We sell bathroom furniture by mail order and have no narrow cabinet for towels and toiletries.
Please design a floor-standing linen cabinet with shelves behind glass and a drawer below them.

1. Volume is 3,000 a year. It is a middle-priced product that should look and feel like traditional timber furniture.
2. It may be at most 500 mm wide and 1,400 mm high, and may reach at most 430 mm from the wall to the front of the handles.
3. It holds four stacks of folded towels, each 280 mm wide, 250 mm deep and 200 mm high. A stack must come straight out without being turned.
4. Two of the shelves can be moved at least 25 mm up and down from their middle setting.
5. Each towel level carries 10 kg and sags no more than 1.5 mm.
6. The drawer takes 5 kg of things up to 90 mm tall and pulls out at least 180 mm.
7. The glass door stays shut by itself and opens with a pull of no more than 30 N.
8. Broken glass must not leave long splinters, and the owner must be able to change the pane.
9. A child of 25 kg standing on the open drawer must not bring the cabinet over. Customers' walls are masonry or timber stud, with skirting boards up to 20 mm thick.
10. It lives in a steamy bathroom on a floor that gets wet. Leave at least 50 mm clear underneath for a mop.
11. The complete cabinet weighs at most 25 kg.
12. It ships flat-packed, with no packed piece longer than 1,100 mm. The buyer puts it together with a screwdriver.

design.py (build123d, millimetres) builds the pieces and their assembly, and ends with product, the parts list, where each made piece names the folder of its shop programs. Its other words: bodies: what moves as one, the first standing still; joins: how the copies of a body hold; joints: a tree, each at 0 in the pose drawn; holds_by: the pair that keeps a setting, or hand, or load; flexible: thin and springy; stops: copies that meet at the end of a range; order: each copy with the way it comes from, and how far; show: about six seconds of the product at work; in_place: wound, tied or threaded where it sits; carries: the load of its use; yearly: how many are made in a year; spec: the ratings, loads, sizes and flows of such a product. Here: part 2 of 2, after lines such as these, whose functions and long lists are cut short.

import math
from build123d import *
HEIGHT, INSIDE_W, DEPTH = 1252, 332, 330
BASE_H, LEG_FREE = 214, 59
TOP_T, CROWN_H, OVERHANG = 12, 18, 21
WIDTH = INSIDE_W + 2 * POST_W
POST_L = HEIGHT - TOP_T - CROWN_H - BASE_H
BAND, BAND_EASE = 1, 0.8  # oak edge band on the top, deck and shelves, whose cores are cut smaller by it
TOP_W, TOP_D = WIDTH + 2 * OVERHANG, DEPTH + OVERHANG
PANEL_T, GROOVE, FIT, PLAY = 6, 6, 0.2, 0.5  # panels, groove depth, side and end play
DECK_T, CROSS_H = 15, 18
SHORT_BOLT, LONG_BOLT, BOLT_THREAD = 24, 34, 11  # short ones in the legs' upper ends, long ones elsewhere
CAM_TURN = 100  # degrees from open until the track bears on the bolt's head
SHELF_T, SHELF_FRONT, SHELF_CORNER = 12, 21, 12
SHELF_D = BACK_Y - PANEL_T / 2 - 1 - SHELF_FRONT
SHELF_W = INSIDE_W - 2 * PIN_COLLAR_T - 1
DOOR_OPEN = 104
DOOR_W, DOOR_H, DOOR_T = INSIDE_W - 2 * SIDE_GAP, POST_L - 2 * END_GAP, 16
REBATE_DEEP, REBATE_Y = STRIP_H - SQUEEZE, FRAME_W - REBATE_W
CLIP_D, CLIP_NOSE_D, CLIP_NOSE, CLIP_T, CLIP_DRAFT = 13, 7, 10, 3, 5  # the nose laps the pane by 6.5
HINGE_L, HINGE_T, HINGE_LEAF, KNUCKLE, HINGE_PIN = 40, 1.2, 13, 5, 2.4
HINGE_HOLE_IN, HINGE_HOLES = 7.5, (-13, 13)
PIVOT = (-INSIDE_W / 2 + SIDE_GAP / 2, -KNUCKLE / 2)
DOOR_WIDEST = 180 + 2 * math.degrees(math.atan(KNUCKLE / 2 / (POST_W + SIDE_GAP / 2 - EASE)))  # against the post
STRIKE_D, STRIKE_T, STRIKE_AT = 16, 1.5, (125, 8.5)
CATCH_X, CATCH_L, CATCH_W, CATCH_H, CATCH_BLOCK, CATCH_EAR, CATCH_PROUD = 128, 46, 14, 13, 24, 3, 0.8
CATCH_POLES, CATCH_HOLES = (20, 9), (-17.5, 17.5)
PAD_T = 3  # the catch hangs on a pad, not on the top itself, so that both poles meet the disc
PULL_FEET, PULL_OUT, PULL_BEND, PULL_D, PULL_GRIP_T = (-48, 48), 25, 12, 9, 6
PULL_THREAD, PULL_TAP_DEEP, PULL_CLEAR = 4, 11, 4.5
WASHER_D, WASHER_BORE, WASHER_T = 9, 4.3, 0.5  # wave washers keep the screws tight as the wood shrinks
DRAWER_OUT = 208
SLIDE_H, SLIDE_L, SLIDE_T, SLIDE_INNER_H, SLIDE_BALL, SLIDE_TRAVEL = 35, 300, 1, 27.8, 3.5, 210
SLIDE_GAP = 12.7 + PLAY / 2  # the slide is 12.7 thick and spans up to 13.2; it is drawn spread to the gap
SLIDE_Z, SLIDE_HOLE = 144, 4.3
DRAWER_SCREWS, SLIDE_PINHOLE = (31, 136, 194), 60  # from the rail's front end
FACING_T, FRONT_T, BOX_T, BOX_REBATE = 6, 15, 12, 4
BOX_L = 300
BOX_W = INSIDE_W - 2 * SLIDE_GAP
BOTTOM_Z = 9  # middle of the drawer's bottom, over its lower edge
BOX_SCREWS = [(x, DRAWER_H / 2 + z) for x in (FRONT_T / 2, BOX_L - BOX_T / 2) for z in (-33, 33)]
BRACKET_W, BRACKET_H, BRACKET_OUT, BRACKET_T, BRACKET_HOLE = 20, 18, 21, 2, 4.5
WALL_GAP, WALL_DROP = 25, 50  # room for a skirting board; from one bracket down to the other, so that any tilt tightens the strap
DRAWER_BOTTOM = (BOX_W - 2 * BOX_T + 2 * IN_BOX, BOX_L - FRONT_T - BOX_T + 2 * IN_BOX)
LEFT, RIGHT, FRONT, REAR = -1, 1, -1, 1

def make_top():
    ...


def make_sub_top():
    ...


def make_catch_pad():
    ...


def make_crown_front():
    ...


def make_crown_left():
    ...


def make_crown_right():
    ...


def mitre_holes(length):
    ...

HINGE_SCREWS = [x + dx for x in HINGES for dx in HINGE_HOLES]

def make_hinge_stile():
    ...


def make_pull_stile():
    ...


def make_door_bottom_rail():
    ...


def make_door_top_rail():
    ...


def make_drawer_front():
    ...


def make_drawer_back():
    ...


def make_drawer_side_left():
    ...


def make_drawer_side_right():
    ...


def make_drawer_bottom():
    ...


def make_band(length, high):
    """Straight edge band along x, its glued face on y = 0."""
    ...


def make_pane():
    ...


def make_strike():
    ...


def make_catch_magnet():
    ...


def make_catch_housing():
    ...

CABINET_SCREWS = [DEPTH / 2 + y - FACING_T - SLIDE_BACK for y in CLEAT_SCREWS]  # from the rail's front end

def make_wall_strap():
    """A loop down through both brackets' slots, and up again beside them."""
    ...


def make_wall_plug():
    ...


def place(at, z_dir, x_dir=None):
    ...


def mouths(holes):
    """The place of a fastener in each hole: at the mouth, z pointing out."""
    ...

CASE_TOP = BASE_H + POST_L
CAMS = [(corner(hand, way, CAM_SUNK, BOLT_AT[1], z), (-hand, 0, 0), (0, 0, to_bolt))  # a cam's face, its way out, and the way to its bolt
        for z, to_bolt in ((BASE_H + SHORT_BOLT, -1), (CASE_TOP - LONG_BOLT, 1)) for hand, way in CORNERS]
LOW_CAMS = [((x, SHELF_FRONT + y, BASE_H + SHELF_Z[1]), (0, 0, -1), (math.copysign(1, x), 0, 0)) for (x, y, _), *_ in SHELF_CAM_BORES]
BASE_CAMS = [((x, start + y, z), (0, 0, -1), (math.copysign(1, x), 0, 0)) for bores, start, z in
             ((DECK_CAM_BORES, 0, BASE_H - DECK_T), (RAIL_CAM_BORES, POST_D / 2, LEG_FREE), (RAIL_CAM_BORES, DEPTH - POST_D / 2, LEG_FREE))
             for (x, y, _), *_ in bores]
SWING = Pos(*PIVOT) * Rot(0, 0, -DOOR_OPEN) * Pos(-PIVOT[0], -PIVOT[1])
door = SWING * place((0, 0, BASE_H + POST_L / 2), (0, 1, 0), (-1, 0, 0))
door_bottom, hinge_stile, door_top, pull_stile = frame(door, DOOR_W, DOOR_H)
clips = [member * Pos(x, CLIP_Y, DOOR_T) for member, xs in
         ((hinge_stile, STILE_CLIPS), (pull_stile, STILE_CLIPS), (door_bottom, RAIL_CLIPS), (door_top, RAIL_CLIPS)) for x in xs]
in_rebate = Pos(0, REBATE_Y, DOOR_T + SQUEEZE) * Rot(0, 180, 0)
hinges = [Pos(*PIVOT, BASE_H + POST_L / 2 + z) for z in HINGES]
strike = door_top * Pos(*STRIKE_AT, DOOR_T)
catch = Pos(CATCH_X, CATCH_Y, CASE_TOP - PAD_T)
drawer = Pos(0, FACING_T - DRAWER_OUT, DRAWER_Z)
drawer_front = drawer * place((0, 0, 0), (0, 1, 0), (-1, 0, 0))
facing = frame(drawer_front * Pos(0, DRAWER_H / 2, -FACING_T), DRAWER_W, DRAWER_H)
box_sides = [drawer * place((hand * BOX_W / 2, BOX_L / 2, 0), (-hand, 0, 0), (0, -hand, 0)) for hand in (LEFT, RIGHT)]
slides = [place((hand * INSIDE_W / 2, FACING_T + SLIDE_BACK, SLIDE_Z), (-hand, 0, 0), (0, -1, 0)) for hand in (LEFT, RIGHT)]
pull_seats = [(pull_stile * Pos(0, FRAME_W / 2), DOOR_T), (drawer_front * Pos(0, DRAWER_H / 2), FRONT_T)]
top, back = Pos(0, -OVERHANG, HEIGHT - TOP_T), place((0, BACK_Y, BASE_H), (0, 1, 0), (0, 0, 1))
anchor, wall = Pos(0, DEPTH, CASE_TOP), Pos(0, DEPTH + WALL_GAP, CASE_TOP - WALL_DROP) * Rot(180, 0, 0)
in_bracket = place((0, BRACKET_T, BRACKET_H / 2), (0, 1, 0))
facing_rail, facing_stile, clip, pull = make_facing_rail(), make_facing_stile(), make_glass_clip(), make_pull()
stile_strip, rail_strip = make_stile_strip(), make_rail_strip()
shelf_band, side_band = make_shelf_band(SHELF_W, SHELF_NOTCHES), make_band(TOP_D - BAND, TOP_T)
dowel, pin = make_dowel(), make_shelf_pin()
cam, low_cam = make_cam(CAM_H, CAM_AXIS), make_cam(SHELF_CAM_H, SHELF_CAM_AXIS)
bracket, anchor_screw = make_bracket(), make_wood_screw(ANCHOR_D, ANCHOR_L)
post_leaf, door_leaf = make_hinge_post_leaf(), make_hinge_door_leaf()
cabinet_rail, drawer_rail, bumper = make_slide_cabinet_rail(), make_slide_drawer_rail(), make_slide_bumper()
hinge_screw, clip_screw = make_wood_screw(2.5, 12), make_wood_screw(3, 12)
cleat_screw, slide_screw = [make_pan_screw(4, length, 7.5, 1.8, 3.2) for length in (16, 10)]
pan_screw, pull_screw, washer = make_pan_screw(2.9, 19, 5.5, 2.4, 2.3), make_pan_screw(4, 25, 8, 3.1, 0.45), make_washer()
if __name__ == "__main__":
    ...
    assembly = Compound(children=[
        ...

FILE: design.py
        *[place(*at) * Rot(0, 0, -CAM_TURN) * cam for at in CAMS],  # Cam
        Pos(0, 0, CASE_TOP) * make_sub_top(),  # Sub-top-1
        top * make_top(),  # Top-1
        top * Pos(0, BAND) * make_band(TOP_W, TOP_T),  # Top front band-1

        *[top * Pos(hand * (TOP_W / 2 - BAND), (TOP_D + BAND) / 2) * Rot(0, 0, 90 * hand) * side_band for hand in (LEFT, RIGHT)],  # Top side band
        Pos(0, 0, CASE_TOP) * Rot(0, 0, 180) * make_crown_front(),  # Crown front-1
        Pos(-WIDTH / 2, DEPTH / 2, CASE_TOP) * Rot(0, 0, 90) * make_crown_left(),  # Crown left-1
        Pos(WIDTH / 2, DEPTH / 2, CASE_TOP) * Rot(0, 0, -90) * make_crown_right(),  # Crown right-1
        catch * Pos(0, 0, PAD_T) * make_catch_pad(),  # Catch pad-1
        catch * make_catch_housing(),  # Catch housing-1
        catch * make_catch_magnet(),  # Catch magnet-1
        *[catch * place((x, 0, -CATCH_EAR), (0, 0, -1)) * pan_screw for x in CATCH_HOLES],  # Catch screw
        hinge_stile * make_hinge_stile(),  # Hinge stile-1
        pull_stile * make_pull_stile(),  # Pull stile-1
        door_bottom * make_door_bottom_rail(),  # Door bottom rail-1
        door_top * make_door_top_rail(),  # Door top rail-1
        *[rail * mouth * dowel for rail in (door_bottom, door_top) for mouth in mouths(mitre_holes(DOOR_W))],  # Mitre dowel
        door * Pos(0, 0, DOOR_T - REBATE_DEEP) * make_pane(),  # Pane-1
        *[stile * in_rebate * stile_strip for stile in (hinge_stile, pull_stile)],  # Stile strip
        *[rail * in_rebate * rail_strip for rail in (door_bottom, door_top)],  # Rail strip
        *[at * clip for at in clips],  # Glass clip
        *[at * Pos(0, 0, CLIP_T) * clip_screw for at in clips],  # Clip screw
        strike * make_strike(),  # Strike-1
        strike * Pos(0, 0, STRIKE_T) * clip_screw,  # Strike screw-1
        *[at * post_leaf for at in hinges],  # Hinge post leaf
        *[SWING * at * door_leaf for at in hinges],  # Hinge door leaf
        *[hinge_stile * Pos(x, HINGE_HOLE_IN, DOOR_T + HINGE_T) * hinge_screw for x in HINGE_SCREWS],  # Hinge screw
        *[place((HINGE_T - INSIDE_W / 2, HINGE_HOLE_IN, BASE_H + POST_L / 2 + z), (1, 0, 0)) * hinge_screw for z in HINGE_SCREWS],  # Hinge screw
        *[seat * Rot(180, 0, 0) * pull for seat, _ in pull_seats],  # Pull
        *[seat * Pos(x, 0, thick) * washer for seat, thick in pull_seats for x in PULL_FEET],  # Pull washer
        *[seat * Pos(x, 0, thick + WASHER_T) * pull_screw for seat, thick in pull_seats for x in PULL_FEET],  # Pull screw
        drawer_front * make_drawer_front(),  # Drawer front-1
        *[at * facing_rail for at in facing[::2]],  # Facing rail
        *[at * facing_stile for at in facing[1::2]],  # Facing stile
        box_sides[0] * make_drawer_side_left(),  # Drawer side left-1
        box_sides[1] * make_drawer_side_right(),  # Drawer side right-1
        drawer * place((0, BOX_L, 0), (0, -1, 0), (1, 0, 0)) * make_drawer_back(),  # Drawer back-1
        drawer * Pos(-DRAWER_BOTTOM[0] / 2, (BOX_L + FRONT_T - BOX_T) / 2, BOTTOM_Z - FIT / 2) * make_drawer_bottom(),  # Drawer bottom-1
        *[drawer * place((hand * BOX_W / 2, y, z), (hand, 0, 0)) * pan_screw for hand in (LEFT, RIGHT) for y, z in BOX_SCREWS],  # Box screw
        *[at * cabinet_rail for at in slides],  # Slide cabinet rail
        *[at * Pos(DRAWER_OUT, 0) * drawer_rail for at in slides],  # Slide drawer rail
        *[at * bumper for at in slides],  # Slide bumper
        *[at * Pos(-x, 0, SLIDE_T) * cleat_screw for at in slides for x in CABINET_SCREWS],  # Cleat screw
        *[at * place((DRAWER_OUT - x, 0, SLIDE_GAP - SLIDE_T), (0, 0, -1)) * slide_screw for at in slides for x in DRAWER_SCREWS],  # Slide screw
        anchor * bracket,  # Anchor bracket-1
        anchor * in_bracket * anchor_screw,  # Anchor screw-1
        wall * bracket,  # Wall bracket-1
        wall * in_bracket * anchor_screw,  # Wall screw-1
        wall * in_bracket * Pos(0, 0, -BRACKET_T) * make_wall_plug(),  # Wall plug-1
        anchor * Pos(0, WALL_GAP / 2, -WALL_DROP / 2) * make_wall_strap(),  # Wall strap-1
    ])


def copies(name, first, last=None):
    return [f"{name}-{n}" for n in range(first, (last or first) + 1)]


def put(names, way=None, travel=40):
    step = {"put": [names] if isinstance(names, str) else names}
    return step if way is None else {**step, "from": list(way), "travel": travel}


def on_door(x, y, z):
    """A direction of the shut door, as it points when the door stands open."""
    return tuple(Vector(x, y, z).rotate(Axis.Z, -DOOR_OPEN))


def glue(one, others):
    return [[one, other, "glue"] for other in others]


def cam_bolt(length, grams):
    return {"bought": f"cam connector bolt {length}, wood thread, 5 mm hole, for 15 mm cam", "material": "zinc steel", "finish": "zinc steel",
            "grams": grams, "threads": [{"male": True, "d": 6.2, "pitch": -2.2, "from": [0, 0, 0], "to": [0, 0, -BOLT_THREAD]}]}


def lock(name, cams):
    return [{**put(f"{name}-{k + 1}", out), "turn": {"at": at, "axis": out, "angle": CAM_TURN}} for k, (at, out, _) in enumerate(cams)]


def edge_band(high, length, grams):
    return {"bought": f"oak veneer edge band {high} x 1, pre-glued, {length} from the roll", "material": "oak", "finish": STAIN, "grams": grams}


def rail_screw(length, grams):
    return {"bought": f"slide screw 4 x {length}, wood thread, flat head 7.5 x 1.8", "material": "zinc steel", "finish": "zinc steel",
            "grams": grams, "threads": [{"male": True, "d": 4, "pitch": -1.8, "from": [0, 0, 0], "to": [0, 0, -length]}]}


STAIN = "#8a5524 varnished oak"
BLACK_ZINC = "#33322f zinc steel"
MADE = {
    "oak": ["Front leg left", "Rear leg left", "Front leg right", "Rear leg right", "Front post left", "Rear post left",
            "Front post right", "Rear post right", "Side rail", "Bottom rail", "Shelf rail", "Deck rail", "Slide cleat",
            "Cross rail", "Crown front", "Crown left", "Crown right", "Hinge stile", "Pull stile", "Door bottom rail",
            "Door top rail", "Facing rail", "Facing stile"],
    "MDF": ["Top", "Deck", "Shelf", "Fixed shelf", "Back", "Base back"],  # moisture-resistant and oak-faced
    "plywood": ["Sub-top", "Catch pad", "Side panel", "Base panel", "Drawer front", "Drawer back", "Drawer side left",
                "Drawer side right", "Drawer bottom"],
}
DOWEL = {"bought": "wood dowel 6 x 25, beech, fluted", "material": "beech", "finish": "beech", "grams": 0.47}
HINGE = {"bought": "cranked hinge 40 x 1.2 for an inset door of 16, antique brass", "material": "mild steel", "finish": "#4a4232 brass"}
CATCH = "magnetic catch 46 x 14, 4 kg"
SLIDE = {"bought": "two-member ball slide 35 x 300, opens 210, 35 kg a pair, with latch and release lever, and hold-in bumper, 15 N a pair",
         "material": "zinc steel", "finish": "zinc steel"}
BRACKET = {"bought": "furniture anti-tip bracket 20 x 21 x 18 x 2, slotted", "material": "zinc steel", "finish": "zinc steel", "grams": 5}
UP, DOWN, TO_FRONT, TO_REAR, TO_LEFT, TO_RIGHT = (0, 0, 1), (0, 0, -1), (0, -1, 0), (0, 1, 0), (-1, 0, 0), (1, 0, 0)
DOOR_BACK, DOOR_FRONT = on_door(0, 1, 0), on_door(0, -1, 0)
DOOR_FRAME = ["Door bottom rail-1", "Hinge stile-1", "Door top rail-1", "Pull stile-1"]
MITRES = [(0, 3), (0, 1), (2, 1), (2, 3)]  # the members that each pair of dowels joins
BOX_SIDES, BOX_ENDS = ["Drawer side left-1", "Drawer side right-1"], ["Drawer front-1", "Drawer back-1"]
FACING = ["Facing rail-1", "Facing stile-1", "Facing rail-2", "Facing stile-2"]
CROWN = ["Crown front-1", "Crown left-1", "Crown right-1"]

TOP_BANDS = ["Top front band-1", *copies("Top side band", 1, 2)]

joins, side_groups = [], []
for n, hand in enumerate(("left", "right"), 1):
    for kind, sheet, rails, dowels, count in (
            ("leg", f"Base panel-{n}", [f"Side rail-{n}", f"Slide cleat-{n}", f"Deck rail-{n}"], "Leg dowel", 6),
            ("post", f"Side panel-{n}", [f"Side rail-{n + 2}", f"Shelf rail-{n}", f"Bottom rail-{n}"], "Frame dowel", 5)):
        front, rear = f"Front {kind} {hand}-1", f"Rear {kind} {hand}-1"
        in_front, in_rear = [copies(dowels, count * (k - 1) + 1, count * k) for k in (2 * n - 1, 2 * n)]
        joins += glue(front, rails + [sheet] + in_front) + glue(rear, rails + [sheet] + in_rear) + glue(sheet, rails)
        joins += [[rails[k // 2], name, "glue"] for end in (in_front, in_rear) for k, name in enumerate(end)]
        steps = [put(rear), put(in_rear, TO_FRONT), *[put(name, TO_FRONT, 300) for name in rails + [sheet]],
                 put(in_front, TO_FRONT), put(front, TO_FRONT)]
        side_groups.append({"group": f"{hand} {kind} frame", "steps": steps})
    for k in range(2):  # cams draw the cross rails to the legs
        first = 4 * k + 2 * n - 1
        joins += glue(f"Cross rail-{k + 1}", copies("Rail dowel", first, first + 1))
    for board, name in (("Deck-1", "Deck"), ("Fixed shelf-1", "Shelf")):  # cams draw these boards to their rails
        joins += glue(board, copies(f"{name} dowel", 3 * n - 2, 3 * n))
    joins += glue(f"Shelf-{n}", [f"Shelf band-{n}"])
for k, (rail, stile) in enumerate(MITRES):
    pair = copies("Mitre dowel", 2 * k + 1, 2 * k + 2)
    joins += glue(DOOR_FRAME[rail], pair + [DOOR_FRAME[stile]]) + glue(DOOR_FRAME[stile], pair)
joins += glue("Top-1", ["Sub-top-1"] + CROWN + TOP_BANDS) + glue("Sub-top-1", CROWN + ["Catch pad-1"]) + glue("Drawer front-1", FACING)
joins += glue("Deck-1", ["Deck band-1"]) + glue("Fixed shelf-1", ["Fixed shelf band-1"])
joins += [["Base back-1", "Cross rail-2", "rests"]]  # the drawer's bottom is held by the grooves all round it
joins += [[f"Shelf-{k // 4 + 1}", f"Shelf pin-{k + 1}", "rests"] for k in range(8)]
joins += [["Wall strap-1", name, "tie"] for name in ("Anchor bracket-1", "Wall bracket-1")]

lock_cams = lock("Cam", CAMS)

product = {
    "name": "Linen cabinet with a glass door and a drawer",
    "yearly": 3000,

    "pieces": {
        **{name: {"folder": name.lower().replace(" ", "_").replace("-", "_"), "material": material, "finish": STAIN}
           for material, names in MADE.items() for name in names},
        "Stile strip": {"folder": "stile_strip", "material": "TPE", "finish": "#857760 plastic"},
        "Rail strip": {"folder": "rail_strip", "material": "TPE", "finish": "#857760 plastic"},
        "Glass clip": {"folder": "glass_clip", "material": "PA6", "finish": "#3c3a38 plastic"},
        **{f"{name} dowel": DOWEL for name in ("Leg", "Frame", "Rail", "Deck", "Shelf", "Post", "Mitre")},
        "Top front band": edge_band(TOP_T, TOP_W, 3.7),
        "Top side band": edge_band(TOP_T, TOP_D - BAND, 2.9),
        "Deck band": edge_band(DECK_T, INSIDE_W, 3.5),
        "Shelf band": edge_band(SHELF_T, SHELF_W + 2 * SHELF_D, 7.4),
        "Fixed shelf band": edge_band(SHELF_T, INSIDE_W + 2 * SHELF_D, 7.2),
        "Pull": {"bought": "cabinet bow pull, 96 centres, M4, pewter finish", "material": "zinc", "finish": "#8c877c nickel", "grams": 42,
                 "threads": [{"male": False, "d": PULL_THREAD, "pitch": 0.7, "from": [x, 0, 0], "to": [x, 0, PULL_TAP_DEEP]} for x in PULL_FEET]},
        "Pane": {"bought": "toughened glass 948 x 270 x 3, edges ground", "material": "glass", "finish": "clear", "grams": 1920},
        "Cam": {"bought": "cabinet cam fitting 15 x 12, board 16, for bolt 24 or 34, zinc", "material": "zinc", "finish": "zinc", "grams": 7.4},
        **{name: {"bought": "cabinet cam fitting 15 x 9, board 12, for bolt 24 or 34, zinc", "material": "zinc", "finish": "zinc", "grams": 4.8}
           for name in ("Shelf cam", "Base cam")},
        "Top bolt": cam_bolt(LONG_BOLT, 8.7),
        "Shelf bolt": cam_bolt(LONG_BOLT, 8.7),
        "Base bolt": cam_bolt(LONG_BOLT, 8.7),
        "Leg bolt": cam_bolt(SHORT_BOLT, 6.5),
        "Shelf pin": {"bought": "shelf support pin 5 x 16, steel, 15 kg", "material": "mild steel", "finish": "nickel", "grams": 2.7},
        "Hinge post leaf": {**HINGE, "grams": 9},
        "Hinge door leaf": {**HINGE, "grams": 12},
        "Catch housing": {"bought": CATCH, "material": "ABS", "finish": "white plastic", "grams": 3.3},
        "Catch magnet": {"bought": CATCH, "material": "ferrite magnet between mild steel poles", "finish": "zinc steel", "grams": 11.1},
        "Strike": {"bought": "strike disc 16 x 1.5, countersunk", "material": "mild steel", "finish": BLACK_ZINC, "grams": 2},
        "Slide cabinet rail": {**SLIDE, "grams": 122},
        "Slide drawer rail": {**SLIDE, "grams": 101},
        "Slide bumper": {**SLIDE, "material": "rubber", "finish": "black rubber", "grams": 4},
        "Anchor bracket": BRACKET,
        "Wall bracket": BRACKET,
        "Wall strap": {"bought": "furniture anti-tip strap 7.6 x 300, ratchet head, nylon, 400 N", "material": "PA6",
                       "finish": "white plastic", "grams": 3.5, "flexible": True},
        "Wall plug": {"bought": "wall plug 6 x 30, nylon", "material": "PA6", "finish": "grey plastic", "grams": 0.5},
        "Anchor screw": {"bought": "WOOD 4x35"},
        "Wall screw": {"bought": "WOOD 4x35"},
        "Hinge screw": {"bought": "WOOD 2.5x12", "finish": BLACK_ZINC},
        "Clip screw": {"bought": "WOOD 3x12", "finish": BLACK_ZINC},
        "Strike screw": {"bought": "WOOD 3x12", "finish": BLACK_ZINC},
        **{name: {"bought": "TAPPING 2.9x19"} for name in ("Catch screw", "Back screw", "Box screw")},
        "Cleat screw": rail_screw(16, 1.6),
        "Slide screw": rail_screw(10, 1.2),  # shorter, for a drawer side of 12
        "Pull washer": {"bought": "DIN137 M4"},
        "Pull screw": {"bought": "ISO7045 M4x25"},
    },
    "bodies": {
        "case": [],
        "door": [*DOOR_FRAME, *copies("Mitre dowel", 1, 8), "Pane-1", *copies("Stile strip", 1, 2), *copies("Rail strip", 1, 2),
                 *copies("Glass clip", 1, 14), *copies("Clip screw", 1, 14), "Strike-1", "Strike screw-1",
                 *copies("Hinge door leaf", 1, 3), *copies("Hinge screw", 1, 6), "Pull-1",
                 *copies("Pull washer", 1, 2), *copies("Pull screw", 1, 2)],
        "drawer": [*BOX_SIDES, *BOX_ENDS, *FACING, "Drawer bottom-1", *copies("Box screw", 1, 8), "Pull-2", *copies("Pull washer", 3, 4),
                   *copies("Pull screw", 3, 4), *copies("Slide drawer rail", 1, 2), *copies("Slide screw", 1, 6)],
    },
    "joins": joins,
    "joints": [
        {"name": "door", "type": "hinge", "on": "case", "moves": "door", "at": [*PIVOT, BASE_H + POST_L / 2], "axis": DOWN,
         "range": [-DOOR_OPEN, DOOR_WIDEST - DOOR_OPEN], "holds_by": ["Strike-1", "Catch magnet-1"]},  # held only when shut
        {"name": "drawer", "type": "slide", "on": "case", "moves": "drawer", "at": [0, 0, SLIDE_Z], "axis": TO_FRONT,
         "range": [-DRAWER_OUT, SLIDE_TRAVEL - DRAWER_OUT],  # latched there until both levers are pressed
         "holds_by": ["Slide drawer rail-1", "Slide bumper-1"]},
    ],
    "stops": [
        {"joint": "door", "at": -DOOR_OPEN, "between": ["Strike-1", "Catch magnet-1"]},
        {"joint": "door", "at": DOOR_WIDEST - DOOR_OPEN, "between": ["Hinge stile-1", "Front post left-1"]},
        {"joint": "drawer", "at": -DRAWER_OUT, "between": ["Slide drawer rail-1", "Slide bumper-1"]},
        {"joint": "drawer", "at": SLIDE_TRAVEL - DRAWER_OUT, "between": ["Slide drawer rail-1", "Slide cabinet rail-1"]},
    ],
    "order": [
        # The factory glues these units up from bare wood.
        *side_groups,
        *[{"group": group, "steps": [put(f"{name}-{n}"), put(f"{name} band-{n}", TO_FRONT, DEPTH)]} for group, name, n in
          (("deck", "Deck", 1), ("fixed shelf", "Fixed shelf", 1), ("lower shelf", "Shelf", 1), ("upper shelf", "Shelf", 2))],
        {"group": "crowned top", "steps": [
            put("Top-1"), put("Top side band-1", TO_LEFT), put("Top side band-2", TO_RIGHT), put("Top front band-1", TO_FRONT),
            *[put(name, DOWN) for name in ["Sub-top-1", *CROWN, "Catch pad-1"]]]},
        {"group": "hinge half", "steps": [
            put("Hinge stile-1"), put(copies("Mitre dowel", 3, 4), on_door(1, 0, -1)), put("Door bottom rail-1", on_door(1, 0, -1))]},
        {"group": "door frame", "steps": [
            put("Pull stile-1"), put(copies("Mitre dowel", 7, 8), on_door(-1, 0, 1)), put("Door top rail-1", on_door(-1, 0, 1)),
            put(copies("Mitre dowel", 1, 2) + copies("Mitre dowel", 5, 6), on_door(-1, 0, -1)), put("@hinge half", on_door(-1, 0, -1))]},
        {"group": "faced front", "steps": [put("Drawer front-1"), *[put(name, TO_FRONT) for name in FACING]]},
        # Each unit is sanded, stained and lacquered here. Glass and fittings come after that.
        {"group": "top", "steps": [
            put("@crowned top"), put(copies("Top bolt", 1, 4), DOWN), put(["Catch housing-1", "Catch magnet-1"], DOWN),
            put(copies("Catch screw", 1, 2), DOWN), put("Anchor bracket-1", TO_REAR), put("Anchor screw-1", TO_REAR)]},
        {"group": "door", "steps": [
            put("@door frame"), put("Pane-1", DOOR_BACK), put(copies("Stile strip", 1, 2), DOOR_BACK), put(copies("Rail strip", 1, 2), DOOR_BACK),
            put(copies("Glass clip", 1, 14) + ["Strike-1"] + copies("Pull washer", 1, 2), DOOR_BACK),
            *[put([f"Hinge door leaf-{n}", f"Hinge post leaf-{n}"], on_door(-1, 0, 0)) for n in (1, 2, 3)],
            put("Pull-1", DOOR_FRONT),
            put(copies("Clip screw", 1, 14) + ["Strike screw-1"] + copies("Hinge screw", 1, 6) + copies("Pull screw", 1, 2), DOOR_BACK)]},
        {"group": "drawer", "steps": [
            put("@faced front"), put("Pull-2", TO_FRONT), put(copies("Pull washer", 3, 4), TO_REAR), put(copies("Pull screw", 3, 4), TO_REAR),
            put("Drawer bottom-1", TO_REAR), put("Drawer back-1", TO_REAR),
            put("Drawer side left-1", TO_LEFT), put(copies("Box screw", 1, 4), TO_LEFT),
            put("Drawer side right-1", TO_RIGHT), put(copies("Box screw", 5, 8), TO_RIGHT)]},
        {"group": "right base side", "steps": [
            put("@right leg frame"), put(copies("Base bolt", 3, 4) + copies("Base bolt", 7, 8), TO_LEFT)]},
        {"group": "base", "steps": [
            put("@left leg frame"), put(copies("Base bolt", 1, 2) + copies("Base bolt", 5, 6), TO_RIGHT),
            put(copies("Rail dowel", 1, 2) + copies("Rail dowel", 5, 6) + copies("Deck dowel", 1, 3), TO_RIGHT),
            put(copies("Cross rail", 1, 2), TO_RIGHT), put("@deck", TO_RIGHT), put("Base back-1", TO_RIGHT, 400),
            put(copies("Rail dowel", 3, 4) + copies("Rail dowel", 7, 8) + copies("Deck dowel", 4, 6), TO_RIGHT),
            put("@right base side", TO_RIGHT), *lock("Base cam", BASE_CAMS)]},
        {"group": "right side", "steps": [put("@right post frame"), put(copies("Shelf bolt", 3, 4), TO_LEFT)]},
        {"group": "upper case", "steps": [
            put("@left post frame"), put(copies("Shelf bolt", 1, 2) + copies("Shelf dowel", 1, 3), TO_RIGHT), put("@fixed shelf", TO_RIGHT),
            put(copies("Shelf dowel", 4, 6), TO_RIGHT), put("@right side", TO_RIGHT), *lock("Shelf cam", LOW_CAMS)]},
        {"group": "wall fixing", "steps": [put("Wall plug-1"), put("Wall bracket-1", TO_FRONT), put("Wall screw-1", TO_FRONT)]},
        put("@base"),
        *[put([f"Slide {part}-{n}" for part in ("cabinet rail", "drawer rail", "bumper")], TO_FRONT, 320) for n in (1, 2)],
        put(copies("Cleat screw", 1, 3), TO_RIGHT), put(copies("Cleat screw", 4, 6), TO_LEFT),
        put(copies("Leg bolt", 1, 4) + copies("Post dowel", 1, 4), UP), put("@upper case", UP), *lock_cams[:4],
        put(copies("Post dowel", 5, 8), UP), put("@top", UP), *lock_cams[4:],
        put("Back-1", TO_REAR), put(copies("Back screw", 1, 8), TO_REAR),
        put(copies("Shelf pin", 1, 2) + copies("Shelf pin", 5, 6), TO_RIGHT), put(copies("Shelf pin", 3, 4) + copies("Shelf pin", 7, 8), TO_LEFT),
        *[{"put": [name], "path": [[0, 0, 10], [0, -DEPTH, 0]]} for name in ("@lower shelf", "@upper shelf")],
        put("@door", TO_FRONT), put(copies("Hinge screw", 7, 12), TO_RIGHT),
        put("@drawer", TO_FRONT, 320), put(copies("Slide screw", 1, 3), TO_LEFT), put(copies("Slide screw", 4, 6), TO_RIGHT),
        # the cabinet stands on its legs; the plug goes into the wall behind it, and the strap keeps it from tipping
        put("@wall fixing", TO_REAR), {"put": ["Wall strap-1"], "in_place": "threaded"},
    ],
    "show": [{"move": {"drawer": -DRAWER_OUT}, "seconds": 1.3}, {"move": {"door": -DOOR_OPEN}, "seconds": 1.7},
             {"move": {"door": 0}, "seconds": 1.7}, {"move": {"drawer": 0}, "seconds": 1.3}],
    "carries": [*[{"on": [name], "newtons": 100} for name in ("Shelf-1", "Shelf-2", "Fixed shelf-1", "Deck-1")],
                {"on": ["Drawer bottom-1"], "newtons": 50}],
    "spec": {"size": [None, None, HEIGHT], "grams": 23700,
             "work": [{"drive": "drawer", "by": "hand", "out": "drawer", "travel": SLIDE_TRAVEL}]},
}
